**Hand-over after the visit to the sauce and syrup bottler**

Their filling line breaks bottles at the capper. They want an enclosed bench station for the quality lab that tests one glass bottle at a time for leaks, cracks and choked necks before a batch goes to the line. Two other bottlers asked for the same, so plan on 12 a year, each built to order.

**Bottles**
- 80 to 330 mm tall, up to 100 mm across and 2 litres. The first type is 56 mm across, give or take 1.2 mm.
- Mouths 28 to 38 mm outside. A bore choked below 16 mm in the top 5 mm must be rejected.
- Bottles must come out dry.

**Test**
- Press the mouth as their capper does: up to 754 N, adjustable, approaching at 150 mm/s.
- Test pressure 3 bar, never above 3.5 bar. The lab sets the fill time and the leak limit.
- Staff change the height themselves, about twice a shift, in two minutes at most.

**Safety**
- Bottles will burst. Nobody may open the station while a bottle holds pressure.
- Broken glass must come out without anyone picking it up by hand.
- A push of a fifth of its weight at the top must not tip it (IEC 61010-1).

**Place**
- A dry lab bench, wiped with a damp cloth. Room for 650 mm wide, 600 mm deep and 1,200 mm high, with everything shut.
- Two people carry it between labs: 55 kg at most.
- Air at 6 bar, and a 230 V socket with 50 W to spare.

**Money and shop**
They accept about 16,000 euros, so parts and labour must stay under 8,000. We are a small special-machine builder with a machining and sheet-metal shop. There is no budget for moulds or casting patterns, and one fitter builds each station alone.

---

## What the capper and the bottle ask

Pressing force and test air oppose each other. On the widest mouth at the highest pressure, air lifts the seal with π/4 × 38² × 0.35 = 397 N, so 754 N leaves 357 N to seal with. A 40 mm piston gives π/4 × 40² × 0.6 = 754 N at 6 bar.

The other hard case is a bottle that breaks under full force: the head then runs on with nothing to stop it but its own end stops.

## Choosing the layout

| Question | Chosen | Alternative | Why it loses |
|---|---|---|---|
| Finding leaks | Fill with air, shut off, watch the pressure | Water bath | Bottles come out wet |
| Pressing | Air cylinder | Electric press | Needs a drive with force control, dearer than a cylinder and a regulator; the lab has air anyway |
| Reaching 80 to 330 mm | 80 mm stroke on a movable bridge | Fixed cylinder | Needs 330 mm of stroke; its top would stand 1,227 mm up, over the limit before any roof |
| Carrying the bridge | Two columns, 308 mm apart | One column 110 mm behind the bottle | 83 N m bends it at each test and tilts the seal |
| Moving the bridge | Handwheel and screw | Motor axis | Costs a drive and its guarding for two changes a shift |
| Guard panes | 8 mm polycarbonate | 8 mm glass | About 1.6 m² of pane gains 17 kg: 62 kg in all |

## The force stays in the frame

Bottle, base plate, columns and bridge form a closed loop, so the sheet-metal base below carries little more than weight.

- **Bridge**, 15 mm thick: 377 × 154 = 58 N m. Beside the 38.2 mm cylinder hole 41.8 mm of width is left, so the stress is 37 MPa.
- **Base plate**, 10 mm thick: 377 × 154 = 58 N m over 184 mm of width gives 19 MPa, without help from the bearers below.

## Setting the height by hand

A Tr16 × 4 screw runs inside the right column. From the shortest bottle to the tallest is 250 / 4 = 62.5 turns, about 45 s at a brisk pace. Lifting 70 N takes 70 × 4 / (2π × 0.3) = 0.15 N m, or under 4 N at the crank. If the nut carries all 754 N, seven threads bear it at 1.2 MPa.

With one screw, the left slider must hold its half, 377 N, by its clamp. A hand force of 67 N on the 45 mm lever gives 3 N m, hence about 2.5 kN on an M6 thread. Friction of 0.15 on two faces then holds 750 N. The left slider floats 0.5 mm sideways, so the bridge can't jam between the columns.

A scale on the left column reads the bottle's nominal height, from 20 to 370 mm. At the right setting the seal meets the glass with 5 mm of stroke left.

## Sealing, gauging, and a bottle that breaks

A 5 mm silicone gasket seals the mouth. A sprung 16 mm gauge leads it by 13 mm; a choke in the top 8 mm lifts the gauge by 2 mm or more, which an inductive sensor sees. The gauge can retreat 2 mm behind the gasket's face, barely more than the 1.9 mm that I expect the gasket to give. A blocked neck should therefore not take the cylinder's force through it, but that is to be tested.

If a bottle breaks with the scale set right, at most 6.2 mm of stroke is left: 754 × 0.0062 = 4.7 J. The cylinder's air cushion, a polyurethane ring in the coupling and the cylinder's bumper share it. My split of 1.4, 2.3 and 1.0 J is an estimate to be tested.

Each bottle size has its own loose cup. The first is bored 57.8 mm: 56, plus 1.2 tolerance, plus 0.6 play. Cups for bottles over 60 mm wide have a higher floor, and the difference must be added on the scale.

## A guard that opens only on an empty bottle

Short bottles go in through a sliding hatch. Two doors give access to handwheel, clamps and taller bottles. Springs lock all three; solenoids free them only when the pressure is under 0.1 bar and the vent has been open for 3 s. The vent valve opens by itself when power fails.

Glass is brushed off the base plate into a drawer that leaves through the left wall. Its opening is only 65 × 29 mm and lies over 200 mm from the moving head, so a hand can't reach the head, but the drawer isn't locked yet.

## Standing still

Feet under the 320 mm deep base would tip at 150/1,060 = 0.14 of the weight or less. Two skids, 580 mm long, put them at ±270 mm. With the centre of gravity up to 15 mm off the middle, that gives 255/1,060 = 0.24. Feet at ±240 mm would give 0.21, and about 0.20 with both doors open, which leaves nothing in hand.

## Pieces and processes

At 12 a year, nothing gets its own mould.

| Pieces | Material | Process | What it asks of the shape |
|---|---|---|---|
| Tray, vent hoods, roof screen, control panel, rear cover | Stainless 304 | Laser; brake for tray and hoods | One thickness, 2 mm; hardened clinch nuts |
| Shard drawer | Stainless 430 | Laser, brake | Magnetic, for its catch |
| Deck, base plate, bridge, yoke, sliders, manifold | Aluminium 6061-T6 | Milled | Related bores in one set-up |
| Columns, rail, bearers, skids | Aluminium 6063-T6 | Sawn, then drilled or milled | Constant section |
| Walls, doors, hatch, roof | Polycarbonate | Routed | Flat panes, threads cut in the plastic itself |
| Lead screw; nut | Stainless 304; phosphor bronze | Thread rolled, turned; turned | Thread runs out at a reduced end |
| Pads, glides, hatch stop | Acetal | Milled or turned | Plain replaceable blocks |
| Stem, coupling, collars | Stainless 303 | Turned | Round, few flats |

Cylinder, handwheel, bearings, hinges, lock switches, valves, regulators, sensors, power supply and safety relay are bought.

## Air and wires

One regulator sets the pressing force, another the test air. The transducer has its own 4 mm line from the head, so flow in the fill line doesn't disturb its reading. If the safety relay drops, the cylinder's upper chamber empties and a check valve keeps the head from falling.

Two tubes and one cable follow the bridge in a loop behind the right column; the head has its own two tubes. All pass the deck in slit grommets. Locks, valves and the 5 V display have different plugs, but the five valve leads fit each other's sockets, as do the three lock leads and the two button leads, so the first test must prove them all.

## Building and servicing

One fitter equips the tray, then screws down the deck. The columns stand loosely on their pilots while the bridge is lowered over them; it turns them into line, and only then are they tightened. Screw, rail, walls, roof and doors follow. Control panel and rear cover come off for service, and the panel's tubes have slack for it.

## Check against the brief

The model that follows lacks the lock switches for the drawer and for the doors' tops, the 50 mm cylinder, a safe limit on the test pressure, a check on the left clamp, the wider cups, the hoods' silicone, and the brush and tongs. All of these hold up its release.

| Target | Verdict |
|---|---|
| 80 to 330 mm tall | Setting met: 20 to 370. Loading to be tested: only bottles up to about 165 mm, less in the higher cups for wide ones, pass the hatch upright |
| 100 mm across, 2 litres | Room met: 136 mm at the open hatch, 106 mm beside its tongue, 263 mm between the columns. Only the first cup is drawn; the wider ones have to follow. 2-litre burst to be tested |
| 56 ± 1.2 mm | Met: 57.8 mm cup |
| Mouths 28 to 38 mm | Met: the gasket covers 19.5 to 46 mm, and the first bottle's play shifts its mouth by 1.5 mm at most |
| Choked neck | Met: top 8 mm; false rejects of good necks close to 16 mm to be tested |
| Dry bottles | Met: only filtered air goes in |
| 754 N, adjustable | Missed, by an amount to be tested: 754 N is the piston's force at a full 6 bar, before losses in regulators and seals. A 50 mm cylinder needs only 754 / (π/4 × 50²) = 0.38 MPa; its pressure must be capped, and the bridge's wider hole and a coupling for its thicker rod worked out |
| 150 mm/s | To be tested; set by throttles |
| 3 bar, never above 3.5 | Missed: the regulator goes up to 6 bar, and the relief valve only begins to open at 3.5, so a wrong setting can exceed the limit. The regulator needs a stop at 3 bar and the valve a lower setting, whose flow has to be worked out, then tested |
| Fill time and leak limit set by the lab | Met: four keys. Which leaks and cracks the pressure's fall reveals is to be tested on bottles with known ones |
| Height change in two minutes | To be tested: about 45 s of turning. The 100 mm handwheel has its crank at 40 mm, which leaves 39 mm for the knuckles at the side wall; at 55 mm it would be only 24 mm |
| No opening under pressure | Missed: doors and hatch are locked, to 1,300 N each, with the burst to be tested, but the drawer can be pulled out during a test, and splinters could leave by its slot. It needs a lock switch like the doors', outside the left wall and in the hatch's circuit; the switch's mount, a tongue on the drawer and the cable's way into the tray have to be worked out. So has what a fault could open, as one transducer and an ordinary controller free the locks |
| Glass out without picking | Not met until brush and tongs are supplied: brush and drawer serve for small pieces; what doesn't fit the 63 × 27 mm drawer is lifted out with tongs, to be supplied with each station; neither they nor the brush are in the model yet. No piece is over 100 mm across, and the open hatch leaves at least 106 mm |
| Push at the top | To be tested: 0.24 of the weight by estimate with the doors shut, and about 0.23 with both open |
| 650 × 600 × 1,200 mm | Met: 550 × 580 × 1,060; the drawer's lock has 100 mm of width to spare |
| 55 kg | Met by estimate: 45 kg, with 10 kg in hand for the locks and the wider cylinder |
| Damp cloth | To be tested: the surfaces stand it. Bare side vents in the tray would let drips in, so hoods keep these off the 230 V parts. The silicone that must seal their top edge is still missing from the model; cooling must be tested with them |
| Air 6 bar; 230 V, 50 W | Air: missed until the 50 mm cylinder is in. Power met: about 1.3 A at 24 V, 31 W, with every coil on, which leaves 19 W for the supply's own losses. Three more locks add 3 × 0.11 = 0.33 A, but freeing any lock cuts off the valves' 5 × 0.13 = 0.65 A |
| Cost under 8,000 euros | Not costed; handwheel, sawn profiles and bought units serve it, but parts and hours have to be added up before release |

Weak spots (I accept the last two, and the second only after its trial; the first and third stay open):
- Each door is locked only at its foot. In a large burst its top corner may spring out by an estimated 50 mm for a moment. A second lock switch must hold each door at the top, clear of the hand on the crank; its mount under the roof and its cable's way down to the tray have to be worked out.
- The roof has a 110 mm hole over the cylinder, which lets out the air of a burst. A hand would fit through it, so a fixed screen with 5 mm holes lies under it. Splinters smaller than these may still leave, and as the screen leaves only 37% of the hole open, a trial must show that the burst's air still gets out.
- A forgotten left clamp leaves the bridge loaded on one side. A switch must prove it tight before the head presses, unless the right slider is shown to bear 754 × 0.154 = 116 N m alone.
- Tall bottles must be tilted in, which is slower.
- Changing the neck gauge takes a spanner.

design.py (build123d, millimetres) builds the pieces and their assembly, and ends with product, the parts list, where each made piece names the folder of its shop programs. Part 1 of 4:

FILE: design.py
"""Single-head bottle leak and breakage test station in a smoked guard. The origin is on the floor under the test head; the doors face -y."""

import math

from build123d import *


# Threads and their holes
PITCH = {3: 0.5, 4: 0.7, 5: 0.8, 6: 1, 8: 1.25}
CLEAR = {3: 3.4, 4: 4.5, 5: 5.5, 6: 6.6, 8: 9}
SUNK_D = {4: 9, 5: 11.2}  # ISO 10642 heads
CBORE_D, CBORE_DEEP = 11, 6.5  # for an ISO 4762 M6 head
G18, G18_PITCH, G18_CORE = 9.73, 0.907, 8.8  # ISO 228 G1/8
G14, G14_PITCH = 13.16, 1.337  # ISO 228 G1/4
LEAD_IN, CORNER_R = 0.5, 2
EDGE_BREAK = 0.3  # brushed off the cut edges that a hand meets
CLINCH_HOLE = {3: 4.2, 4: 5.4, 6: 8.7}
POINT = 0.3  # height of a drill's point, in diameters

# Base
WIDTH, FRONT, BACK = 500, -150, 170
FOOT_H, TRAY_H, TRAY_T, TRAY_R, LIP = 20, 130, 2, 2, 24
TRAY_GAP = 0.3  # at the open corners
FLOOR_Z = FOOT_H + TRAY_T
DECK_T, DECK_R = 10, 1  # DECK_R rounds its corners for the hand
DECK_Z = FOOT_H + TRAY_H + DECK_T
SKID_L, SKID_W, SKID_H, SKID_R, SKID_YS = 580, 20, 30, 2, (-115, 10, 135)  # a bar along each side carries the feet
FOOT_Y, FOOT_TAP = 270, 22  # so wide that a push of a fifth of the weight at the roof doesn't tip it (IEC 61010-1)
SKID_X, SKID_Z = (WIDTH + SKID_W) / 2, FOOT_H + SKID_H / 2
DECK_SCREWS = [(x, y) for x in (-220, -135, 135, 220) for y in (FRONT + 12.5, BACK - 12.5)]
GROMMET_HOLE = 25
HEAD_WAY, LOOP_WAY, DOOR_WAY = GROMMETS = [(40, 120), (180, 125), (219, -86)]
HEAD_LINES = {(3, -4.5): 6, (3, 4.5): 4, (-5, 0): 4}  # place and diameter of each line in its grommet
LOOP_LINES = {(-5, 2.5): 6, (0, -5.5): 6, (5, 2.5): 6}
DOOR_LINES = {(-5, 0): 5, (2.5, -4.5): 5, (2.5, 4.5): 5}
VENT_W, VENT_H, VENT_STEP, VENT_COUNT = 4, 50, 12, 10
HOOD_L, HOOD_H, HOOD_DEEP, HOOD_ROOM, HOOD_Z, HOOD_SCREW = 140, 84, 16, 55, 58, (55, 72)  # a hood over each side's vents keeps drips off the 230 V parts

# Control panel: it lies under the hatch, and closes the tray's service opening
PANEL_Z, PANEL_HOLE = 85, 22.3  # IEC 60947-5-1 hole
SERVICE_CUT, COVER, COVER_R, COVER_SCREW = (410, 84), (470, 120), 5, (220, 51)
STOP_X, START_X, RESET_X = -180, -120, -80
DISPLAY_X, DISPLAY_CUT = -15, (76, 34)
TEST_REG_X, CYL_REG_X, REG_PORT, REG_THREAD, REG_HOLE, REG_DEEP, REG_KNOB = 122, 182, 8, 39, 39.5, 46, 34  # test pressure and pressing force
COVER_EARTH = (-150, -30)

# Supplies, on the back of the tray; the rear cover opens on manifold, valves and terminals
INLET_X, INLET_CUT = -215, (27.5, 47.5)  # IEC 60320 C14 with switch and fuse
INLET_TABS = [(-7, -15.5), (7, -15.5), (0, -11.5)]  # L, N and earth
REAR_CUT, REAR_COVER, REAR_COVER_SCREW = (330, SERVICE_CUT[1]), (370, COVER[1]), (175, COVER_SCREW[1])
REAR_EARTH = (90, -30)
FILTER_X, FILTER_Z, FILTER_HOLE, FILTER_SCREW = 208, 105, 14, 13

# Units on the tray's floor
SUPPLY_AT, SUPPLY_HOLES = (-190, 35), (31, 37)
EARTH_AT, BOND_AT, REAR_BOND_AT, DECK_EARTH = (-228, 100), (-228, -60), (-130, 135), (-234, -50)
STUD_D, LUG_T, LUG_L = 4, 0.8, 20
RELAY_AT, RELAY_HOLE = (45, -120), 55
CYL_VALVE_AT, CYL_VALVE_HOLES = (144, -60), [(-8, -9), (8, -9)]
DUMP_VALVE_AT, DUMP_VALVE_HOLES = (200, 55), [(-17.5, 9), (17.5, 9)]
VALVE_W, VALVE_T = 27, 18
BOARD_AT, BOARD_L, BOARD_W, BOARD_T, STANDOFF_H = (-55, -35), 160, 100, 1.6, 10
BOARD_HOLES = [(x, y) for x in (-75, 0, 75) for y in (-45, 45)]
SOCKETS = {"supply": (-64, 42), "start": (-50, 42), "reset": (-38, 42), "display": (-20, 42), "bottle": (14, 42), "pressure": (29, 42), "bridge": (53, 42),
           "vent": (72, 26), "fill": (72, 14), "dump": (72, 2), "stroke": (72, -10), "raise": (72, -22), "safety": (58, -42),
           "left lock": (38, -42), "right lock": (26, -42), "hatch lock": (14, -42)}  # keyed sockets; only leads with the same pin-out share a series and pin count
SOCKET_PITCH = {"VH": 3.96, "XH": 2.5, "PH": 2, "Micro-Fit": 3}  # JST's and Molex's series
MANIFOLD_AT, MANIFOLD_L, MANIFOLD_W, MANIFOLD_H = (10, 65), 80, 40, 30
GALLERY_D, GALLERY_Y, GALLERY_Z, SEAT_D = 6, 8, 15, 2.5
VENT_X, FILL_X, SENSE_X, RELIEF_X, SEAT_SCREW = -24, 2, 28, 20, 9
MANIFOLD_HOLES, EXHAUST_HOLE = [(-5, 0), (25, 0)], 18  # the bottle's air leaves through the tray's floor
PORT_DEEP, SEAT_TAP = 8, 7

# Slotted profile 30 x 30, slot 6, core for M8
PROFILE, PROFILE_R, SLOT_W, SLOT_LIP, SLOT_DEEP, SLOT_ROOM, PROFILE_CORE, PROFILE_VOID = 30, 2, 6.2, 3, 9.2, 15, 6.8, 3.5
RAIL_TAP = 18
STRIP_W, STRIP_BACK, STRIP_T = 6, 8, 1  # the cover strip in the rear bearer's slot

# Guard
PANE = 8
ROOF_Z, ROOF_OVER, ROOF_HOLE = 1050, 3, 110
SCREEN_W, SCREEN_SCREW, SCREEN_HOLE, SCREEN_STEP = 140, 62, 5, 7  # under the roof's hole, against hands and splinters
INNER = WIDTH / 2 - PANE
REAR_Y = 158  # inner face of the rear wall
EDGE_TAP = 14  # M4 in a pane's edge
REAR_SCREW_ZS = (230, 480, 730, 980)
ROOF_SIDE_YS, ROOF_REAR_XS = (-125, 10, 135), (-120, 120)
BAR, BAR_L, BAR_Y, BAR_DOWN, BAR_ACROSS = 16, 150, 10, 40, 60
REAR_BAR_X = 105  # beside the shard drawer
RAIL_Y, RAIL_Z = FRONT + PANE + PROFILE / 2, 411
RAIL_TOP, PANEL_Y = RAIL_Z + PROFILE / 2, RAIL_Y + PROFILE / 2
PANEL_SCREW_XS, PANEL_SCREW_ZS = (-180, 0, 180), (200, 330)
OPENING_W, OPENING_H, OPENING_R, OPENING_Z = 140, 190, 10, 290
LEAD_HOLE, LEAD_HOLE_D = (226, 370), 9
CLAMP_X, CLAMP_ZS, CLAMP_SCREW, CLAMP_STEP = 180, (300, 660), 24, 10  # hose clamps behind the right column
CLAMP_L, CLAMP_W, CLAMP_T, NOTCH_W, NOTCH_DEEP = 60, 14, 12, 6.4, 5.7  # the notches squeeze the 6 mm hoses

# Doors
PIN_OUT, HINGE_H, LEAF_L, LEAF_T, HINGE_HOLE, HINGE_STEP = 5, 40, 33, 8.5, 25, 11
PIN_X, PIN_Y, HINGE_ZS = WIDTH / 2 + PIN_OUT, FRONT - PIN_OUT, (496, 976)
DOOR_W, DOOR_H, DOOR_Z, DOOR_START = 240, 644, 404, 14  # DOOR_START: from the hinge pin to the door's edge
PULL_AT = (212, 728)  # the middle of a door's handle, from the hinge pin and the floor
LEFT_OPEN, RIGHT_OPEN, DOOR_SWING = 84, 94, 205
PLATE_T = 6
SWITCH_PLATE_L, SWITCH_PLATE_YS, SWITCH_PLATE_EAR, SWITCH_PLATE_SCREW = 240, (-137, -80, -68), 48, 108
SWITCH_Z = RAIL_TOP + PLATE_T
SWITCH_X, SWITCH_Y, SWITCH_W, SWITCH_L, SWITCH_H, SWITCH_SCREW, SWITCH_GLAND = 75, -129, 46, 73, 28, (15, 36), 60
SWITCH_SLOT, TONGUE_SCREW = 8, 16
TONGUE_X = SWITCH_X + 2  # a tongue swings in on an arc, so it stands nearer its hinge than the middle of the slot
TONGUE_Z, GLAND_Z = SWITCH_Z + SWITCH_SLOT, SWITCH_Z + SWITCH_H / 2
CATCH_X, CATCH_Y, CATCH_SCREW, CATCH_AXIS, STRIKE_SCREW = 23, -131, 17.5, 6, 10
CATCH_PLATE_L, CATCH_PLATE_W, CATCH_PLATE_SCREW = 118, 18, 52
STRIKE_ZS = (SWITCH_Z + CATCH_AXIS, ROOF_Z - PLATE_T - CATCH_AXIS)

# Hatch
HATCH_W, HATCH_H, HATCH_Z, HATCH_Y = 176, 234, 278, RAIL_Y + 3
HATCH_TRAVEL = INNER - HATCH_W / 2
GLIDE_D, GLIDE_T, GLIDE_X, GLIDE_Z = 22, 5.8, 62, 110
GROOVE_DEEP, GROOVE_XS = 3, (-254, 77)  # open at the left, to be swept out
BUFFER_L, BUFFER_W, BUFFER_H, BUFFER_R, BUFFER_SCREW = 34, 12, 12, 1, 9  # the hatch shuts against this stop
BUFFER_AT = ((HATCH_W + BUFFER_L) / 2, PANEL_Y - 1 - BUFFER_W / 2)
HANDLE_Z, HANDLE_SCREW = 285, 47
LOCK_GAP, LOCK_Z, LOCK_L, LOCK_SCREW, KEY_X, KEY_SCREW = 3, 370, 90, (63, 13), 80, 15  # LOCK_GAP: the shut hatch stays so far off its switch
LOCK_X = HATCH_W / 2 + LOCK_GAP

# Base plate and bottle seat
BASE_L, BASE_W, BASE_T, BEARER_Y, BEARER_SCREW = 400, 184, 10, 77, 113
BASE_Z = DECK_Z + PROFILE + BASE_T
SEAT_L, SEAT_W, SEAT_T, SEAT_HOLES = 150, 80, 10, (64, 28)
LOCATOR_D, LOCATOR_PLAY, LOCATOR_DEEP, LOCATOR_LEAD = 66, 0.2, 12, (4, 7)  # LOCATOR_LEAD: width and depth of the cone that leads the heel in
BOTTLE_D, BOTTLE_TOLERANCE, BOTTLE_PLAY = 56, 1.2, 0.6  # blown glass, ovality included; the play is that of the widest bottle
RIM_W, RIM_ZS = 9, (0.5, 6)  # RIM_ZS: underside and top of the locator's rim, over the bottle plate
NEST_D, RIM_D, NEST_FLOOR = BOTTLE_D + BOTTLE_TOLERANCE + BOTTLE_PLAY, BOTTLE_D + 2 * RIM_W, RIM_ZS[1] - LOCATOR_DEEP
BRACKET_Y, BRACKET_W, BRACKET_H, BRACKET_FOOT, BRACKET_T, BRACKET_SCREW, EYE_Z, EYE_HOLE = 88, 36, 54, 26, 2, (11, 18), 40, 12.2
EYE_Y, EYE_L = BRACKET_Y - 10, 50  # a bottle 120 wide stays out of the sensor's blind zone

# Broken glass: it is brushed back off the base plate into a drawer, and what lies on the deck goes out through the drawer's opening
DRAWER_L, DRAWER_W, DRAWER_H, DRAWER_Y = 272, 63, 27, (BASE_W / 2 + REAR_Y) / 2
DRAWER_CUT, DRAWER_CUT_R = (DRAWER_W + 2, DRAWER_H + 2), 4  # a slot under 30 high and 65 long stops the thumb, and the head is over 200 away (ISO 13857)
FLAP_W, FLAP_H, FLAP_LIP = 76, 66, 22  # the drawer's front, with a lip to pull it by
MAGNET_D, MAGNET_HOLE, MAGNET_AT = 12, 12.1, (DRAWER_Y, DECK_Z + 50)  # it holds about 35 N; the largest burst pushes with 15
SILL_YS = PANEL_Y + PANE, -BASE_W / 2 - 0.5  # a clear strip, level with the base plate, closes the gap behind the front panel
END_PLATE_YS = SILL_YS[0] + 0.5, BASE_W / 2  # two plates close the room under base plate and sill

# Columns
COLUMN_X, COLUMN_W, COLUMN_D, COLUMN_L, COLUMN_R = 154, 45, 60, 668, 4
BAND_W, BAND_DEEP = 18, 0.6
COLUMN_WALL, COLUMN_PORT, COLUMN_BOSS, COLUMN_TAP = 3.5, (15.5, 23), 7.4, 24
BLOCK_H = 22
SPIGOT_D, SPIGOT_H, PILOT_D, PILOT_PLAY, TAIL_SEAT = 37.6, 4, 20, 0.06, 12
COLUMN_Z = BASE_Z + BLOCK_H
COLUMN_TOP = COLUMN_Z + COLUMN_L
LIFT = 350  # the guide rods stay 30 under the roof's screen
WAY_W = 11  # in the right column's back
TICK_LS, TICK_DEEP = {2: 4, 10: 8, 50: 14}, 0.2  # step and length of the fine ticks on the left column's inner side

# Lead screw Tr16 x 4; heights from the column's top
SCREW_D, SCREW_LEAD, JOURNAL_D, TAIL_D, TAIL_L = 16, 4, 12, 10, 16  # journal j6
SCREW_Z = COLUMN_Z - 10
WEB, THRUST_H, THRUST_SEAT, WEB_BORE, NOSE_H = (-6, 1), 9, 26.5, 14, 18  # seats for two 51101 bearings
BALL_D, BALL_CIRCLE = 4.762, 19  # 3/16 in
RADIAL_D, RADIAL_H, RADIAL_PRESS = 28, 8, 0.025  # N7 seat for a 6001 bearing
COLLAR_D, COLLAR_H, COLLAR_BORE = 22, 4, JOURNAL_D + 0.02
SHOULDER = WEB[0] - THRUST_H - COLLAR_H
WHEEL_AT, WHEEL_D, WHEEL_H, CRANK_R, SLEEVE_D = 34, 100, 33, 40, 14  # CRANK_R leaves 39 for the knuckles at the side wall
WHEEL_BORE, WHEEL_RECESS = 18, 26
STUB_D, STUB_PITCH, STUB_RELIEF = 10, 1.5, (7.7, 2.5)  # M10 for the lock nut that sets the thrust bearings' play
SPACER_BORE, SPACER_DS = JOURNAL_D + 0.03, (20, 16)
SPACER_AT = WEB[1] + THRUST_H
SPACER_H, SLEEVE_H = BLOCK_H - RADIAL_H - SPACER_AT, WHEEL_AT - BLOCK_H
KEY_AT, KEY_W, KEY_L, KEY_DEEP = WHEEL_AT + 8, 4, 14, 2.5  # DIN 6885 A 4 x 4
SCREW_L = COLUMN_TOP + WHEEL_AT + WHEEL_H - SCREW_Z
STUB_AT = SCREW_L - WHEEL_H + WHEEL_BORE - 1
NUT_D, NUT_L, NUT_THREAD, NUT_RELIEF, NUT_POCKET = 37.4, 40, 28, 17, 13  # the column's walls and bosses keep it from tilting; NUT_POCKET: from the axis to the pocket's floor

# Sliders
SLIDER_Z, SLIDER_W, SLIDER_FRONT, FLANGE_W, FLANGE_D, FLANGE_T, SLIDER_R = 446, 63, 39, 96, 88, 10, 3
SLIDER_L, SLIDER_BACK = 80, 43
PAD_T, PAD_W, PAD_L, PAD_PLAY, PAD_HOLE, POCKET_R = 3, 34, 76, 0.1, 5.2, 8.5
SIDE_PLAY = {-1: 0.5, 1: PAD_PLAY}  # the left slider floats sideways, so that the screw on the right can't jam the bridge
POCKET_W, POCKET_D = {side: COLUMN_W + 2 * (PAD_T + play) for side, play in SIDE_PLAY.items()}, COLUMN_D + 2 * (PAD_T + PAD_PLAY)
PAD_SCREW, WINDOW_W, WINDOW_L = (12.5, 17), 12, 46
NUT_Z, SETTER_HOLE = SLIDER_Z - SLIDER_L / 2, (0, -FLANGE_D / 2, -FLANGE_T / 2)
TONGUE_W, TONGUE_L, TONGUE_PLAY, CARRIER_W, CARRIER_L, CARRIER_T, CARRIER_SCREW = 10, 26, 0.06, 15, 54, 8, 20
TONGUE_H = SLIDER_BACK - NUT_POCKET - 0.3
LEVER_STUD, LEVER_LEAN = 20, 40

# Bridge
BRIDGE_L, BRIDGE_W, BRIDGE_T, BRIDGE_SCREW = 252, 80, 15, (114.5, 20)
BRIDGE_Z = SLIDER_Z + BRIDGE_T
DOWEL_D, DOWEL_L, DOWEL_HOLE, BRIDGE_TAP = 5, 16, 9.5, 8.5
DOWEL_TIGHT, DOWEL_FREE = DOWEL_D - 0.02, DOWEL_D + 0.03
ROD_X, ROD_BORE, ROD_L, ROD_CHAMFER = 44, 12, 292, 1
ROD_D = ROD_BORE - 0.06  # the play outlasts the shrinking of the pressed housings
HOUSING_COLLAR, HOUSING_RISE = 21, 4
HOUSING_D, HOUSING_L, HOUSING_PRESS, BUSH_D, BUSH_L = 18, 52, 0.04, 14, 15  # the raised yoke leaves 27 for a finger (ISO 13854)
HOUSING_END, HOUSING_FREE = HOUSING_RISE - HOUSING_L, HOUSING_D - 0.2
LIGHT_AT, LIGHT_D, LIGHT_TIERS = (-74, 70), 50, (13, 46, 97, 141, 150)
SHELF_W, SHELF_FRONT, SHELF_SCREW, LIGHT_SCREW, SHELF_HOLE = 44, 16, (13, 27), 12, 8
BOX_AT, BOX_W, BOX_L, BOX_H, BOX_HOLES, TRUNK_X = (80, 0), 30, 76, 18, [(-8, -32), (8, 32)], -5  # signal distributor
BOX_STEP, PLUG_THREAD, PLUG_L = 14, 5, 32  # four M8 ports to IEC 61076-2-104

# Air cylinder; heights from its mounting face
BARREL_D, BARREL, CAP_D, CAP_TOP, CYLINDER_H = 42, (28, 163), 45, 195, 206
BORE, STROKE, PISTON_H, CAP_IN = 40, 80, 35, 10
CUSHION_D, CUSHION_L, NEEDLE_TURN = 22, 18, 50  # an air cushion at each end, with its needle screw beside the port
RESERVE = 5  # stroke that is left as the gasket meets a bottle of nominal height: 2 for the glass, 1.9 for the gasket's squeeze, 0.5 for the setting
NOSE_D, NOSE_L, PISTON_ROD_D, ROD_SHOULDER, ROD_END_L = 38, 35, 16, -45, 24  # nose M38 x 1.5, rod end M12 x 1.25
NOSE_HOLE, ROD_THREAD, ROD_PITCH = NOSE_D + 0.2, 12, 1.25
PORT_ZS, PORT_TURNS = (14, 178), (25, -50)
REED_OUT, REED_Z = 29, 120
LOW_REED_Z, LOW_REED_TURN = 64, 115

# Yoke and test head; heights in the head from its top face
YOKE_Z, YOKE_L, YOKE_W, YOKE_T, YOKE_R, ROD_SEAT, ROD_TAP = 366, 112, 36, 20, 6, 10, 18
COUPLING_D, COUPLING_L, COUPLING_FLATS, COUPLING_FLAT_L, COUPLING_FLANGE, COUPLING_T, COUPLING_FLOAT = 18, 29, 16, 8, 26, 5, 1
COUPLING_SEAT = COUPLING_FLANGE + COUPLING_FLOAT, COUPLING_T + 0.1
KEEPER_L, KEEPER_W, KEEPER_T, KEEPER_SCREW, KEEPER_TAP = 52, 34, 6, 19.5, 12
DAMPER_BORE, DAMPER_H = COUPLING_D + 0.4, 8  # between the coupling's flange and the keeper
HEAD_D, HEAD_L, HEAD_FLAT, HEAD_FLAT_L, SHANK_D, SHANK_L, SHANK_PLAY = 40, 54, 17, 43, 16, 10, 0.04
SHANK_SPOT, SPOT_DEEP = 5.1, 3  # the set screw's tip stands in this hole
SHANK_SEAT = SHANK_L + 0.5
STEM_BORE, STEM_ROOF, HEAD_THREAD, HEAD_THREAD_L, HEAD_CORE_L, RING_SEAT, RING_DEEP = 12, -2, 20, 10, 13, 25, 1.6  # M20 x 1.5, O-ring 21 x 2
HEAD_PITCH, AIR_Z, AIR_D, FILL_TAP, SENSE_TAP, PROBE_D = 1.5, -34, 4, 7.5, 6, 8  # the probe is M8 x 1
DISC_D, DISC_BACK, GASKET_D, GASKET_T, GASKET_HOLE = 54, 8, 50, 5, 19.5
GASKET_PLAY, GASKET_LIP_D, GASKET_LIP_T = 0.4, 46, 1.5  # the gasket lies unstrained behind a lip, so its hole keeps its size
GASKET_SEAT = GASKET_T + GASKET_LIP_T
DISC_T = DISC_BACK + GASKET_SEAT
DISC_BORE, BOSS_L, RELIEF_D, RELIEF_W = 10.5, 9, 17.6, 3
POPPET_D, POPPET_FLATS, POPPET_L, STEM_D, PEG_D, PEG_L, TIP_D, TIP_L, TIP_RELIEF = 11.9, 9, 15, 8, 6.9, 13, 5, 7, (3.7, 2)
STEM_FLATS, STEM_FLAT_L = 7, 7  # a spanner holds the stem here while the gauge is changed
WAIST = (STEM_D, 8, 12)  # diameter, foot and top of the groove that leads the ports to all four flats
TARGET_D, TARGET_BORE, TARGET_H, TARGET_CUP, TARGET_FLOOR = 11.6, 7, 12.5, 9.4, 2  # a cup round the spring; the sensor sees it however the stem turns
PROBE_GAP, PROBE_TRIP = 0.6, 2  # PROBE_TRIP: the gauge's lift that brings the cup's rim to the sensor's axis
GAUGE_D, GAUGE_H, GAUGE_OUT = 16, 7, 13  # the least bore of a 28 mm glass neck; GAUGE_OUT: how far its tip leads the gasket
GASKET_Z, POPPET_Z = YOKE_Z - HEAD_L - DISC_BACK - GASKET_T, YOKE_Z - HEAD_L + BOSS_L
PROBE_Z = POPPET_Z + POPPET_L + TARGET_H + PROBE_TRIP - YOKE_Z
LOWEST_BOTTLE = GASKET_Z - STROKE + RESERVE - (BASE_Z + SEAT_T + NEST_FLOOR)  # what the height scale reads with the bridge right down
STEM_L = POPPET_Z - GASKET_Z + GAUGE_OUT - GAUGE_H
SPRING_D, SPRING_WIRE, SPRING_FREE, SPRING_COILS = 9, 0.7, 31, 7
SPRING_Z = POPPET_Z + POPPET_L + TARGET_FLOOR
SPRING_L = YOKE_Z + STEM_ROOF - SPRING_Z
GAUGE_TRAVEL = SPRING_L + TARGET_FLOOR - PEG_L  # the tip goes back 2 behind the gasket's face, so the gauge never carries the cylinder's force
GAUGE_ROOM = GAUGE_TRAVEL - GAUGE_OUT + GAUGE_H - GASKET_T + 0.5  # depth of its recess in the gasket plate

# Materials
ALU, EXTRUDED, SHEET_ALU = "aluminium 6061-T6", "aluminium 6063-T6", "aluminium 5052-H32"
STAINLESS, FREE_STAINLESS, BRONZE, BRASS = "stainless steel 304", "stainless steel 303", "phosphor bronze", "brass C260"
ACETAL, PC, HDPE, SILICONE, TPU, MAGNETIC_STAINLESS = "acetal (POM)", "PC", "HDPE", "silicone", "TPU", "stainless steel 430"

UP, DOWN, LEFT, RIGHT, NEAR, FAR = (0, 0, 1), (0, 0, -1), (-1, 0, 0), (1, 0, 0), (0, -1, 0), (0, 1, 0)


# ---- Features that many pieces share; each works at the current Locations ----

def at(origin, way=UP, x=None):
    """A place whose z points along way."""
    return Plane(origin=origin, z_dir=way, x_dir=x or (FAR if abs(Vector(way).X) > 0.9 else RIGHT)).location


def corners(x, y):
    return [(-x, -y), (x, -y), (x, y), (-x, y)]


def block(x0, x1, y0, y1, z0, z1, mode=Mode.ADD):
    with Locations((x0, y0, z0)):
        Box(x1 - x0, y1 - y0, z1 - z0, align=Align.MIN, mode=mode)


def post(d, z0, z1, mode=Mode.ADD):
    with Locations((0, 0, (z0 + z1) / 2)):
        Cylinder(d / 2, z1 - z0, mode=mode)


def hexagon(flats, z0, z1, mode=Mode.ADD):
    r = flats / math.sqrt(3)
    rim = Wire.make_polygon([(r * math.cos(k * math.pi / 3), r * math.sin(k * math.pi / 3), z0) for k in range(6)])
    add(Solid.extrude(Face(rim), (0, 0, z1 - z0)), mode=mode)


def turned(outline, mode=Mode.ADD):
    """Revolves an outline of (diameter, z) about z."""
    add(Solid.revolve(Face(Wire.make_polygon([(d / 2, 0, z) for d, z in outline])), 360, Axis.Z), mode=mode)


def bored(d, deep, lead=0):
    """A flat-bottomed hole down from z = 0, with a lead-in."""
    mouth = [(d + 2 * lead, 0), (d, -lead)] if lead else [(d, 0)]
    turned([(0, 0), *mouth, (d, -deep), (0, -deep)], Mode.SUBTRACT)


def drilled(d, deep):
    turned([(0, 0), (d, 0), (d, -deep), (0, -deep - POINT * d)], Mode.SUBTRACT)


def tapped(m, deep):
    """A blind coarse thread, drilled three pitches deeper."""
    bored(m, deep)
    drilled(m - PITCH[m], deep + 3 * PITCH[m])


def sunk(m, through):
    bored(CLEAR[m], through, (SUNK_D[m] - CLEAR[m]) / 2)


def grooved(d, z0, z1):
    """A groove in a shaft, down to the diameter d."""
    turned([(d, z0), (d + 6, z0), (d + 6, z1), (d, z1)], Mode.SUBTRACT)


def cut_edges(sheet, lowest=0):
    """Where a sheet's cut faces meet its two sides, from the height lowest up. Round holes are left out: clinch nuts and studs need them square."""
    cut = [face for face in sheet.faces() if face.area / face.outer_wire().length < TRAY_T / 2]
    sides = {edge for face in sheet.faces() if face not in cut for edge in face.edges()}
    return [edge for face in cut for edge in face.edges() if edge in sides and not edge.is_closed and round(edge.center().Z, 2) >= lowest]


def shifted(points, by):
    return [(x + by[0], y + by[1]) for x, y in points]


def pair(half, centre=(0, 0)):
    return shifted([(-half, 0), (half, 0)], centre)


# ---- Hole patterns that mating pieces share ----

SUPPLY_SCREWS = shifted(corners(*SUPPLY_HOLES), SUPPLY_AT)
VALVE_SCREWS = shifted(CYL_VALVE_HOLES, CYL_VALVE_AT) + shifted([(-x, -y) for x, y in DUMP_VALVE_HOLES], DUMP_VALVE_AT)
RELAY_SCREWS, MANIFOLD_SCREWS, STANDOFFS = pair(RELAY_HOLE, RELAY_AT), shifted(MANIFOLD_HOLES, MANIFOLD_AT), shifted(BOARD_HOLES, BOARD_AT)
FLOOR_HOLES = {CLEAR[3]: SUPPLY_SCREWS, CLINCH_HOLE[3]: VALVE_SCREWS + STANDOFFS, CLINCH_HOLE[4]: RELAY_SCREWS, CLEAR[4]: MANIFOLD_SCREWS, STUD_D: [EARTH_AT, BOND_AT, REAR_BOND_AT],
               EXHAUST_HOLE: shifted([(VENT_X, -GALLERY_Y)], MANIFOLD_AT)}
COVER_SCREWS, REAR_COVER_SCREWS = [[(k * x, s * y) for k in (-1, 0, 1) for s in (-1, 1)] for x, y in (COVER_SCREW, REAR_COVER_SCREW)]
BACK_HOLES = {FILTER_HOLE: [(FILTER_X, FILTER_Z)], CLEAR[4]: pair(FILTER_SCREW, (FILTER_X, FILTER_Z)), CLINCH_HOLE[4]: shifted(REAR_COVER_SCREWS, (0, PANEL_Z))}
FEET, BUFFER_SCREWS = corners(SKID_X, FOOT_Y), pair(BUFFER_SCREW, BUFFER_AT)
VENT_YS = [(FRONT + BACK) / 2 + (k - (VENT_COUNT - 1) / 2) * VENT_STEP for k in range(VENT_COUNT)]
HOOD_SCREWS = pair(HOOD_SCREW[0], ((FRONT + BACK) / 2, HOOD_Z + HOOD_SCREW[1]))
BEARER_SCREWS = corners(BEARER_SCREW, BEARER_Y)
BAR_SCREWS = shifted(corners(INNER - BAR / 2, BAR_DOWN), (0, BAR_Y)) + pair(BAR_DOWN, (REAR_BAR_X, REAR_Y - BAR / 2))
COLUMN_SCREWS = [p for x in (-COLUMN_X, COLUMN_X) for p in shifted(corners(*COLUMN_PORT), (x, 0))]
BRACKET_SCREWS = pair(BRACKET_SCREW[0], (0, BRACKET_Y - BRACKET_SCREW[1]))
HINGE_SCREW_ZS = [z + step for z in HINGE_ZS for step in (-HINGE_STEP, HINGE_STEP)]
SIDE_BAR_HOLES, REAR_BAR_HOLES = pair(BAR_ACROSS, (BAR_Y, DECK_Z + BAR / 2)), pair(BAR_ACROSS, (REAR_BAR_X, DECK_Z + BAR / 2))
SIDE_EDGE_HOLES = [(REAR_Y + PANE / 2, z) for z in REAR_SCREW_ZS] + [(PANEL_Y + PANE / 2, z) for z in PANEL_SCREW_ZS]
SIDE_HINGE_HOLES = [(PIN_Y + HINGE_HOLE, z) for z in HINGE_SCREW_ZS]
CLAMP_HOLES = [p for z in CLAMP_ZS for p in pair(CLAMP_SCREW, (CLAMP_X, z))]
ROOF_SCREWS = [(x, y) for x in (-INNER - PANE / 2, INNER + PANE / 2) for y in ROOF_SIDE_YS] + [(x, REAR_Y + PANE / 2) for x in ROOF_REAR_XS]
CATCH_SCREWS = [x for centre in (-CATCH_X, CATCH_X) for x in (centre - CATCH_SCREW, centre + CATCH_SCREW)]
SWITCH_SCREWS = [p for x in (-SWITCH_X, SWITCH_X) for p in pair(SWITCH_SCREW[0], (x, SWITCH_Y + SWITCH_SCREW[1]))]
LOCK_SCREWS = [(LOCK_X + LOCK_SCREW[0], LOCK_Z + z) for z in (-LOCK_SCREW[1], LOCK_SCREW[1])]
DOOR_HINGE_HOLES = [(HINGE_HOLE, z) for z in HINGE_SCREW_ZS]
DOOR_PULL_HOLES = shifted([(0, -HANDLE_SCREW), (0, HANDLE_SCREW)], PULL_AT)
DOOR_TONGUE_HOLES = pair(TONGUE_SCREW, (PIN_X - TONGUE_X, TONGUE_Z))
DOOR_STRIKE_HOLES = [p for z in STRIKE_ZS for p in pair(STRIKE_SCREW, (PIN_X - CATCH_X, z))]
GLIDES = shifted(corners(GLIDE_X, GLIDE_Z), (0, HATCH_Z))
HANDLE_HOLES, KEY_HOLES = [(0, HANDLE_Z + z) for z in (-HANDLE_SCREW, HANDLE_SCREW)], [(KEY_X, LOCK_Z + z) for z in (-KEY_SCREW, KEY_SCREW)]
SHELF_SCREWS, BOX_SCREWS = pair(SHELF_SCREW[0], (LIGHT_AT[0], SHELF_SCREW[1])), shifted(BOX_HOLES, BOX_AT)
BOX_PORTS = [(0, (k - 1.5) * BOX_STEP) for k in range(4)]
SEAT_SCREWS = pair(SEAT_SCREW, (VENT_X, 0)) + pair(SEAT_SCREW, (FILL_X, 0))

# Each pane: its outline (x0, x1, y0, y1), its plain holes by diameter and its tapped holes by thread. y is the height over the floor, but for the roof and the sill.
SIDE_WALL = (FRONT, BACK, DECK_Z, ROOF_Z), {CLEAR[4]: SIDE_EDGE_HOLES, CLEAR[5]: SIDE_HINGE_HOLES + SIDE_BAR_HOLES, CLEAR[8]: [(RAIL_Y, RAIL_Z)]}, {}
LEFT_WALL = SIDE_WALL[0], {**SIDE_WALL[1], MAGNET_HOLE: [MAGNET_AT]}, {}
SILL = (-BASE_L / 2, BASE_L / 2, *SILL_YS), {}, {}
REAR_WALL = (-INNER, INNER, DECK_Z, ROOF_Z), {CLEAR[4]: CLAMP_HOLES, CLEAR[5]: REAR_BAR_HOLES}, {}
ROOF = (-WIDTH / 2 - ROOF_OVER, WIDTH / 2 + ROOF_OVER, FRONT, BACK), {CLEAR[4]: ROOF_SCREWS}, {4: pair(CATCH_PLATE_SCREW, (0, CATCH_Y)) + corners(SCREEN_SCREW, SCREEN_SCREW)}
FRONT_PANEL = (-INNER, INNER, DECK_Z, RAIL_TOP), {CLEAR[5]: [(x, RAIL_Z) for x in PANEL_SCREW_XS], LEAD_HOLE_D: [LEAD_HOLE]}, {4: LOCK_SCREWS}
DOOR = (DOOR_START, DOOR_START + DOOR_W, DOOR_Z, DOOR_Z + DOOR_H), {CLEAR[5]: DOOR_HINGE_HOLES + DOOR_PULL_HOLES}, {3: DOOR_STRIKE_HOLES, 4: DOOR_TONGUE_HOLES}
HATCH = (-HATCH_W / 2, HATCH_W / 2, HATCH_Z - HATCH_H / 2, HATCH_Z + HATCH_H / 2), {}, {4: GLIDES + KEY_HOLES + HANDLE_HOLES}
SIDE_WALL_EDGES = [((y, ROOF_Z, 0), FAR) for y in ROOF_SIDE_YS]
REAR_WALL_EDGES = [((x, ROOF_Z, 0), FAR) for x in ROOF_REAR_XS] + [((s * INNER, z, 0), (s, 0, 0)) for s in (-1, 1) for z in REAR_SCREW_ZS]
FRONT_PANEL_EDGES = [((s * INNER, z, 0), (s, 0, 0)) for s in (-1, 1) for z in PANEL_SCREW_ZS]

# Turned outlines, as (diameter, z)
HOUSING_OUTLINE = [(HOUSING_FREE - 1, HOUSING_END), (HOUSING_FREE, HOUSING_END + LEAD_IN), (HOUSING_FREE, -BRIDGE_T - 1), (HOUSING_D + HOUSING_PRESS, -BRIDGE_T),
                   (HOUSING_D + HOUSING_PRESS, 0), (HOUSING_COLLAR, 0), (HOUSING_COLLAR, HOUSING_RISE)]
SPACER_OUTLINE = [(SPACER_DS[1], SPACER_H), (SPACER_DS[1], SPACER_H - 1), (SPACER_DS[0], SPACER_H - 1), (SPACER_DS[0], 0)]
COUPLING_OUTLINE = [(COUPLING_D - 1, COUPLING_L), (COUPLING_D, COUPLING_L - LEAD_IN), (COUPLING_D, COUPLING_T), (COUPLING_FLANGE, COUPLING_T), (COUPLING_FLANGE, 0)]
DISC_OUTLINE = [(HEAD_THREAD - 2, BOSS_L), (HEAD_THREAD, BOSS_L - 1), (HEAD_THREAD, 0), (DISC_D - 2, 0), (DISC_D, -1), (DISC_D, -DISC_T)]
STEM_OUTLINE = [(TIP_D - 1, -STEM_L - TIP_L), (TIP_D, LEAD_IN - STEM_L - TIP_L), (TIP_D, -STEM_L), (STEM_D, -STEM_L), (STEM_D, 0)]
LOCATOR_OUTLINE = [(LOCATOR_D - LOCATOR_PLAY - 2 * LEAD_IN, -SEAT_T), (LOCATOR_D - LOCATOR_PLAY, LEAD_IN - SEAT_T), (LOCATOR_D - LOCATOR_PLAY, RIM_ZS[0]), (RIM_D, RIM_ZS[0]), (RIM_D, RIM_ZS[1])]
NEST_OUTLINE = [(NEST_D + 2 * LOCATOR_LEAD[0], RIM_ZS[1]), (NEST_D, RIM_ZS[1] - LOCATOR_LEAD[1]), (NEST_D, NEST_FLOOR)]
GAUGE_OUTLINE = [(GAUGE_D - 6, -GAUGE_H), (GAUGE_D, 3 - GAUGE_H), (GAUGE_D, 0)]


def pad_screws(side):
    """A slider's pad screws, as (point on its outside, outward way); side is -1 on the left and 1 on the right."""
    faces = ((NEAR, SLIDER_FRONT), (RIGHT, SLIDER_W / 2), (LEFT, SLIDER_W / 2), (FAR, SLIDER_BACK))
    return [((n[0] * out - n[1] * side * k * PAD_SCREW[0], n[1] * out + n[0] * side * k * PAD_SCREW[0], k * PAD_SCREW[1] - SLIDER_L / 2), n) for n, out in faces for k in (1, -1)]


def tick_heights(step):
    """Where the scale has a tick for each step of bottle height, over the column's foot."""
    return [BRIDGE_Z - COLUMN_Z + lift for lift in range(LIFT + 1) if (LOWEST_BOTTLE + lift) % step == 0]


def lever_hole(side):
    return side * PAD_SCREW[0], SLIDER_BACK, PAD_SCREW[1] - SLIDER_L / 2


# ---- Base ----

def make_tray():
    """Folded from one blank; the origin is on its underside."""
    outer, half, depth = TRAY_R + TRAY_T, WIDTH / 2, BACK - FRONT
    with BuildPart() as tray:
        # floor, front and back, with their lips
        with BuildSketch(Plane.YZ):
            with Locations(((FRONT + BACK) / 2, TRAY_H / 2)):
                RectangleRounded(depth, TRAY_H, outer)
                RectangleRounded(depth - 2 * TRAY_T, TRAY_H - 2 * TRAY_T, TRAY_R, mode=Mode.SUBTRACT)
            with Locations(((FRONT + BACK) / 2, TRAY_H)):
                Rectangle(depth - 2 * LIP, 2 * outer, mode=Mode.SUBTRACT)
        extrude(amount=half - outer, both=True)
        # ends
        with BuildSketch(Plane.XZ.offset(-(FRONT + BACK) / 2)):
            with Locations((0, TRAY_H)):
                RectangleRounded(WIDTH, 2 * TRAY_H, outer)
                RectangleRounded(WIDTH - 2 * TRAY_T, 2 * (TRAY_H - TRAY_T), TRAY_R, mode=Mode.SUBTRACT)
                Rectangle(WIDTH, TRAY_H, align=(Align.CENTER, Align.MIN), mode=Mode.SUBTRACT)
        extrude(amount=depth / 2 - outer, both=True)
        # ears close the corners
        for y in (FRONT, BACK - TRAY_T):
            block(-half, half, y, y + TRAY_T, outer + TRAY_T, TRAY_H - outer - TRAY_T)
        for x in (-half, half - TRAY_T):
            block(x, x + TRAY_T, FRONT + TRAY_T + TRAY_GAP, BACK - TRAY_T - TRAY_GAP, outer + TRAY_T, TRAY_H - outer - TRAY_T)
        with BuildSketch():
            for d, points in FLOOR_HOLES.items():
                with Locations(*points):
                    Circle(d / 2)
        extrude(amount=TRAY_T, mode=Mode.SUBTRACT)
        with Locations(*[(x, y, TRAY_H) for x, y in DECK_SCREWS]):
            bored(CLINCH_HOLE[4], TRAY_T)
        with BuildSketch(Plane.XZ.offset(-BACK)):
            with Locations((0, -FOOT_H)):
                for d, points in BACK_HOLES.items():
                    with Locations(*points):
                        Circle(d / 2)
                with Locations((INLET_X, PANEL_Z)):
                    RectangleRounded(*INLET_CUT, 1)
                with Locations((0, PANEL_Z)):
                    RectangleRounded(*REAR_CUT, COVER_R)
        extrude(amount=TRAY_T, mode=Mode.SUBTRACT)
        with BuildSketch(Plane.XZ.offset(-FRONT)):
            with Locations((0, PANEL_Z - FOOT_H)):
                RectangleRounded(*SERVICE_CUT, COVER_R)
                with Locations(*COVER_SCREWS):
                    Circle(CLINCH_HOLE[4] / 2)
        extrude(amount=-TRAY_T, mode=Mode.SUBTRACT)
        with BuildSketch(Plane.YZ):
            with Locations(*[(y, TRAY_H / 2) for y in VENT_YS]):
                SlotOverall(VENT_H, VENT_W, rotation=90)
            with Locations(*[(y, SKID_Z - FOOT_H) for y in SKID_YS]):
                Circle(CLINCH_HOLE[6] / 2)
            with Locations(*[(y, z - FOOT_H) for y, z in HOOD_SCREWS]):
                Circle(CLINCH_HOLE[4] / 2)
        extrude(amount=half, both=True, mode=Mode.SUBTRACT)
        chamfer(cut_edges(tray, outer + TRAY_T), EDGE_BREAK)  # the skids cover the floor's corners
    return tray.part


def make_skid():
    with BuildPart() as skid:
        with BuildSketch(Plane.XZ):
            RectangleRounded(SKID_W, SKID_H, SKID_R)
        extrude(amount=SKID_L / 2, both=True)
        chamfer(skid.faces().filter_by(Axis.Y).edges(), EDGE_BREAK)
        with Locations(*[at((0, y, 0), RIGHT) for y in SKID_YS]):
            Hole(CLEAR[6] / 2)
        with Locations(*[at((0, y, -SKID_H / 2), DOWN) for y in (-FOOT_Y, FOOT_Y)]):
            tapped(8, FOOT_TAP)
    return skid.part


def make_control_panel():
    with BuildPart() as panel:
        with BuildSketch():
            RectangleRounded(*COVER, COVER_R)
            for d, points in ((CLEAR[4], COVER_SCREWS), (PANEL_HOLE, [(x, 0) for x in (STOP_X, START_X, RESET_X)]), (REG_HOLE, [(TEST_REG_X, 0), (CYL_REG_X, 0)]), (STUD_D, [COVER_EARTH])):
                with Locations(*points):
                    Circle(d / 2, mode=Mode.SUBTRACT)
            with Locations((DISPLAY_X, 0)):
                RectangleRounded(*DISPLAY_CUT, 1, mode=Mode.SUBTRACT)
        extrude(amount=TRAY_T)
        chamfer(cut_edges(panel), EDGE_BREAK)
    return panel.part


def make_rear_cover():
    with BuildPart() as cover:
        with BuildSketch():
            RectangleRounded(*REAR_COVER, COVER_R)
            for d, points in ((CLEAR[4], REAR_COVER_SCREWS), (STUD_D, [REAR_EARTH])):
                with Locations(*points):
                    Circle(d / 2, mode=Mode.SUBTRACT)
        extrude(amount=TRAY_T)
        chamfer(cut_edges(cover), EDGE_BREAK)
    return cover.part


def make_vent_hood():
    """Open below; its back, y = 0, lies on the tray's side."""
    out, top = HOOD_DEEP + TRAY_T, HOOD_ROOM + TRAY_T
    with BuildPart() as hood:
        with BuildSketch(Plane.YZ) as fold:
            outside, inside = [(0, HOOD_ROOM), (out, top)], [(TRAY_T, top), (HOOD_DEEP, HOOD_ROOM)]
            Polygon((0, HOOD_H), outside[0], inside[1], (HOOD_DEEP, 0), (out, 0), outside[1], inside[0], (TRAY_T, HOOD_H), align=None)
            for points, radius in ((outside, TRAY_R + TRAY_T), (inside, TRAY_R)):
                fillet([fold.vertices().sort_by_distance((*corner, 0))[0] for corner in points], radius)
        extrude(amount=HOOD_L / 2, both=True)
        with Locations(*[at((x, TRAY_T, HOOD_SCREW[1]), FAR) for x in (-HOOD_SCREW[0], HOOD_SCREW[0])]):
            bored(CLEAR[4], TRAY_T)
        chamfer(cut_edges(hood), EDGE_BREAK)
    return hood.part


def make_deck():
    with BuildPart() as deck:
        block(-WIDTH / 2, WIDTH / 2, FRONT, BACK, -DECK_T, 0)
        fillet(deck.edges().filter_by(Axis.Z), DECK_R)
        with Locations(*DECK_SCREWS):
            sunk(4, DECK_T)
        for d, points in ((4, [DECK_EARTH]), (5, BAR_SCREWS + BUFFER_SCREWS), (6, BEARER_SCREWS)):
            with Locations(*points):
                Hole(d / 2)
        with Locations(*GROMMETS):
            Hole(GROMMET_HOLE / 2)
        with BuildSketch():  # the hatch's lower track
            with Locations((sum(GROOVE_XS) / 2, RAIL_Y)):
                SlotOverall(GROOVE_XS[1] - GROOVE_XS[0], SLOT_W)
        extrude(amount=-GROOVE_DEEP, mode=Mode.SUBTRACT)
    return deck.part


def make_manifold():
    """Inlet gallery at -y, bottle gallery at +y; the fill valve joins them, and the vent valve opens the bottle's to a silencer under the tray."""
    end, side, drop = MANIFOLD_L / 2, MANIFOLD_W / 2, MANIFOLD_H - GALLERY_Z
    with BuildPart() as manifold:
        block(-end, end, -side, side, 0, MANIFOLD_H)
        for place, reach in ((at((end, -GALLERY_Y, GALLERY_Z), RIGHT), end - FILL_X + 2), (at((-end, GALLERY_Y, GALLERY_Z), LEFT), end + FILL_X + 2)):
            with Locations(place):
                bored(G18, PORT_DEEP)
                drilled(G18_CORE, PORT_DEEP + 2)
                drilled(GALLERY_D, reach)
        with Locations(*[(x, y, MANIFOLD_H) for x in (VENT_X, FILL_X) for y in (-GALLERY_Y, GALLERY_Y)]):
            drilled(SEAT_D, drop)
        with Locations(at((VENT_X, -GALLERY_Y, 0), DOWN)):
            bored(G18, PORT_DEEP)
            drilled(G18_CORE, PORT_DEEP + 2)
            drilled(AIR_D, GALLERY_Z + 1)
        with Locations(at((RELIEF_X, -side, GALLERY_Z), NEAR)):
            bored(G18, PORT_DEEP)
            drilled(G18_CORE, PORT_DEEP + 2)
        with Locations((SENSE_X, GALLERY_Y, MANIFOLD_H)):  # the transducer has its own line from the head
            bored(G18, PORT_DEEP)
            drilled(G18_CORE, drop + 3)
        with Locations(at((SENSE_X, side, GALLERY_Z), FAR)):
            bored(5, SENSE_TAP)
            drilled(4.2, side - GALLERY_Y - 2)
        with Locations(*[(x, y, MANIFOLD_H) for x, y in SEAT_SCREWS]):
            tapped(3, SEAT_TAP)
        with Locations(*[at((x, y, 0), DOWN) for x, y in MANIFOLD_HOLES]):
            tapped(4, PORT_DEEP)
    return manifold.part


def make_controller_board():
    with BuildPart() as board:
        with BuildSketch():
            Rectangle(BOARD_L, BOARD_W)
            with Locations(*BOARD_HOLES):
                Circle(1.6, mode=Mode.SUBTRACT)
        extrude(amount=BOARD_T)
    return board.part


# ---- Guard ----

def profile_section():
    half, room, floor = PROFILE / 2, SLOT_ROOM / 2, PROFILE / 2 - SLOT_DEEP
    flank = [(half, SLOT_W / 2), (half - SLOT_LIP, SLOT_W / 2), (half - SLOT_LIP, room), (room + 1.4, room), (floor, floor - 1.4)]
    with BuildSketch() as section:
        RectangleRounded(PROFILE, PROFILE, PROFILE_R)
        with PolarLocations(0, 4):
            Polygon(*flank, *[(x, -y) for x, y in flank[::-1]], align=None, mode=Mode.SUBTRACT)
        Circle(PROFILE_CORE / 2, mode=Mode.SUBTRACT)
        with GridLocations(half + room, half + room, 2, 2):
            Circle(PROFILE_VOID / 2, mode=Mode.SUBTRACT)
    return section.sketch


def make_rail():
    with BuildPart() as rail:
        extrude(Plane.YZ * profile_section(), amount=INNER, both=True)
        with Locations(at((-INNER, 0, 0), LEFT), at((INNER, 0, 0), RIGHT)):
            bored(8, RAIL_TAP)
    return rail.part


def make_bearer():
    with BuildPart() as bearer:
        extrude(Plane.YZ * profile_section(), amount=BASE_L / 2, both=True)
        with Locations(*pair(BEARER_SCREW)):
            Hole(CLEAR[6] / 2)
        with Locations(at((-BASE_L / 2, 0, 0), LEFT), at((BASE_L / 2, 0, 0), RIGHT)):
            bored(8, RAIL_TAP)
    return bearer.part


def make_end_plate():
    with BuildPart() as plate:
        with BuildSketch():
            with Locations((sum(END_PLATE_YS) / 2, 0)):
                RectangleRounded(END_PLATE_YS[1] - END_PLATE_YS[0], PROFILE, CORNER_R)
            with Locations(*pair(BEARER_Y)):
                Circle(CLEAR[8] / 2, mode=Mode.SUBTRACT)
        extrude(amount=TRAY_T / 2, both=True)
    return plate.part

def make_shard_drawer():
    """Folded from one blank; the origin is on its underside, where its front meets the wall."""
    outer, half = TRAY_R + TRAY_T, DRAWER_W / 2
    with BuildPart() as drawer:
        # floor and sides
        with BuildSketch(Plane.YZ.offset(TRAY_R)):
            with Locations((0, DRAWER_H)):
                RectangleRounded(DRAWER_W, 2 * DRAWER_H, outer)
                RectangleRounded(DRAWER_W - 2 * TRAY_T, 2 * (DRAWER_H - TRAY_T), TRAY_R, mode=Mode.SUBTRACT)
                Rectangle(DRAWER_W, DRAWER_H, align=(Align.CENTER, Align.MIN), mode=Mode.SUBTRACT)
        extrude(amount=DRAWER_L - outer - TRAY_R)
        # front with its lip, and the far end
        with BuildSketch(Plane.XZ) as fold:
            outside = [(0, FLAP_H), (-TRAY_T, 0), (DRAWER_L, 0)]
            inside = [(-TRAY_T, FLAP_H - TRAY_T), (0, TRAY_T), (DRAWER_L - TRAY_T, TRAY_T)]
            Polygon((-FLAP_LIP, FLAP_H), (-FLAP_LIP, FLAP_H - TRAY_T), inside[0], *outside[1:], (DRAWER_L, DRAWER_H), (DRAWER_L - TRAY_T, DRAWER_H), *inside[:0:-1], outside[0], align=None)
            for points, radius in ((outside, outer), (inside, TRAY_R)):
                fillet([fold.vertices().sort_by_distance((*corner, 0))[0] for corner in points], radius)
        extrude(amount=half - outer, both=True)
        # ears close the corners
        for y in (-half, half - TRAY_T):
            block(TRAY_GAP, DRAWER_L - TRAY_T - TRAY_GAP, y, y + TRAY_T, outer + TRAY_T, DRAWER_H)
        block(DRAWER_L - TRAY_T, DRAWER_L, -half, half, outer + TRAY_T, DRAWER_H)
        block(-TRAY_T, 0, -FLAP_W / 2, FLAP_W / 2, outer + TRAY_T, FLAP_H - outer - TRAY_T)
        chamfer(cut_edges(drawer, outer + TRAY_T), EDGE_BREAK)  # above the reliefs at the floor's corners
    return drawer.part


def make_wall_bar():
    with BuildPart() as bar:
        Box(BAR_L, BAR, BAR)
        with Locations(*pair(BAR_DOWN)):
            Hole(CLEAR[5] / 2)
        with Locations(*[at((x, 0, 0), FAR) for x in (-BAR_ACROSS, BAR_ACROSS)]):
            Hole(5 / 2)
    return bar.part


def pane(outline, holes, threads, edges=()):
    """A sheet about z = 0, with holes through it and M4 threads in its edges."""
    block(*outline, -PANE / 2, PANE / 2)
    for d, points in (*holes.items(), *threads.items()):
        with Locations(*points):
            Hole(d / 2)
    for edge in edges:
        with Locations(at(*edge)):
            tapped(4, EDGE_TAP)


def make_side_wall():
    with BuildPart() as wall:
        pane(*SIDE_WALL, SIDE_WALL_EDGES)
    return wall.part


def make_left_wall():
    with BuildPart() as wall:
        pane(*LEFT_WALL, SIDE_WALL_EDGES)
        with BuildSketch():  # the shard drawer's opening
            with Locations((DRAWER_Y, DECK_Z)):
                RectangleRounded(DRAWER_CUT[0], 2 * DRAWER_CUT[1], DRAWER_CUT_R)
        extrude(amount=PANE, both=True, mode=Mode.SUBTRACT)
    return wall.part


def make_sill():
    with BuildPart() as sill:
        pane(*SILL)
    return sill.part


def make_rear_wall():
    with BuildPart() as wall:
        pane(*REAR_WALL, REAR_WALL_EDGES)
    return wall.part


def make_roof():
    with BuildPart() as roof:
        pane(*ROOF)
        Hole(ROOF_HOLE / 2)  # over the cylinder; it lets out the air of a bottle that bursts
    return roof.part


def make_roof_screen():
    steps = [k * SCREEN_STEP for k in range(-7, 8)]
    with BuildPart() as screen:
        with BuildSketch():
            RectangleRounded(SCREEN_W, SCREEN_W, COVER_R)
            for d, points in ((CLEAR[4], corners(SCREEN_SCREW, SCREEN_SCREW)), (SCREEN_HOLE, [(x, y) for x in steps for y in steps if math.hypot(x, y) < ROOF_HOLE / 2 - 4])):
                with Locations(*points):
                    Circle(d / 2, mode=Mode.SUBTRACT)
        extrude(amount=TRAY_T)
        chamfer(cut_edges(screen), EDGE_BREAK)
    return screen.part


def make_front_panel():
    with BuildPart() as panel:
        pane(*FRONT_PANEL, FRONT_PANEL_EDGES)
        with BuildSketch():
            with Locations((0, OPENING_Z)):
                RectangleRounded(OPENING_W, OPENING_H, OPENING_R)
        extrude(amount=PANE, both=True, mode=Mode.SUBTRACT)
    return panel.part


def make_door():
    with BuildPart() as door:
        pane(*DOOR)
    return door.part


def make_hatch():
    with BuildPart() as hatch:
        pane(*HATCH)
    return hatch.part


def make_glide():
    with BuildPart() as glide:
        post(GLIDE_D, 0, GLIDE_T)
        chamfer(glide.edges().group_by(Axis.Z)[-1], LEAD_IN)
        Hole(CLEAR[4] / 2)
    return glide.part


def make_hatch_stop():
    with BuildPart() as stop:
        with BuildSketch():
            RectangleRounded(BUFFER_L, BUFFER_W, BUFFER_R)
        extrude(amount=BUFFER_H)
        with Locations(*pair(BUFFER_SCREW)):
            Hole(CLEAR[5] / 2)
    return stop.part


def switch_plate_outline():
    (front, back, ear), half = SWITCH_PLATE_YS, SWITCH_PLATE_L / 2
    right = [(half, front), (half, ear), (SWITCH_PLATE_EAR, ear), (SWITCH_PLATE_EAR, back)]
    return right + [(-x, y) for x, y in right[::-1]]


def make_switch_plate():
    with BuildPart() as plate:
        with BuildSketch() as flat:
            Polygon(*switch_plate_outline(), align=None)
            fillet(flat.vertices(), 3)
        extrude(amount=PLATE_T)
        for d, points in ((CLEAR[5], pair(SWITCH_PLATE_SCREW, (0, RAIL_Y))), (4, SWITCH_SCREWS), (3, [(x, CATCH_Y) for x in CATCH_SCREWS])):
            with Locations(*points):
                Hole(d / 2)
    return plate.part


def make_catch_plate():
    with BuildPart() as plate:
        with BuildSketch():
            RectangleRounded(CATCH_PLATE_L, CATCH_PLATE_W, 3)
        extrude(amount=PLATE_T)
        for d, points in ((CLEAR[4], pair(CATCH_PLATE_SCREW)), (3, [(x, 0) for x in CATCH_SCREWS])):
            with Locations(*points):
                Hole(d / 2)
    return plate.part


def make_hose_clamp():
    """The notched face, z = 0, lies on the rear wall."""
    with BuildPart() as clamp:
        block(-CLAMP_L / 2, CLAMP_L / 2, -CLAMP_W / 2, CLAMP_W / 2, -CLAMP_T, 0)
        with GridLocations(CLAMP_STEP, 0, 3, 1):
            Box(NOTCH_W, CLAMP_W, 2 * NOTCH_DEEP, mode=Mode.SUBTRACT)
        with Locations(*pair(CLAMP_SCREW)):
            Hole(4 / 2)
    return clamp.part


# ---- Base plate and bottle seat ----

def make_base_plate():
    with BuildPart() as plate:
        block(-BASE_L / 2, BASE_L / 2, -BASE_W / 2, BASE_W / 2, -BASE_T, 0)
        with Locations(*BEARER_SCREWS):
            CounterBoreHole(CLEAR[6] / 2, CBORE_D / 2, CBORE_DEEP)
        with Locations(*pair(COLUMN_X)):
            bored(PILOT_D, BASE_T, LEAD_IN)
        for d, points in ((CLEAR[6], COLUMN_SCREWS), (5, corners(*SEAT_HOLES)), (4, BRACKET_SCREWS)):
            with Locations(*points):
                Hole(d / 2)
    return plate.part


def make_bottle_plate():
    with BuildPart() as plate:
        with BuildSketch():
            RectangleRounded(SEAT_L, SEAT_W, CORNER_R)
        extrude(amount=-SEAT_T)
        bored(LOCATOR_D, SEAT_T, LEAD_IN)
        with Locations(*corners(*SEAT_HOLES)):
            sunk(5, SEAT_T)
    return plate.part


def make_locator():
    """A cup that centres the bottle above its heel. It stands loose in the bottle plate, and is lifted out by its rim to be emptied. Each bottle size has its own, on the same spigot;
    for bottles over 60 wide the rim is higher, and the cup's floor lies above the bottle plate."""
    with BuildPart() as locator:
        turned([(0, -SEAT_T), *LOCATOR_OUTLINE, (0, RIM_ZS[1])])
        turned([(0, RIM_ZS[1]), *NEST_OUTLINE, (0, NEST_FLOOR)], Mode.SUBTRACT)
    return locator.part


def make_sensor_bracket():
    with BuildPart() as bracket:
        with BuildSketch(Plane.YZ) as side:
            Polygon((0, 0), (BRACKET_FOOT, 0), (BRACKET_FOOT, BRACKET_T), (BRACKET_T, BRACKET_T), (BRACKET_T, BRACKET_H), (0, BRACKET_H), align=None)
            fillet(side.vertices().sort_by_distance((0, 0, 0))[0], 2 * BRACKET_T)
            fillet(side.vertices().sort_by_distance((BRACKET_T, BRACKET_T, 0))[0], BRACKET_T)
        extrude(amount=BRACKET_W / 2, both=True)
        with Locations(*pair(BRACKET_SCREW[0], (0, BRACKET_SCREW[1]))):
            Hole(CLEAR[4] / 2)
        with Locations(at((0, 0, EYE_Z), NEAR)):
            bored(EYE_HOLE, BRACKET_T)
    return bracket.part
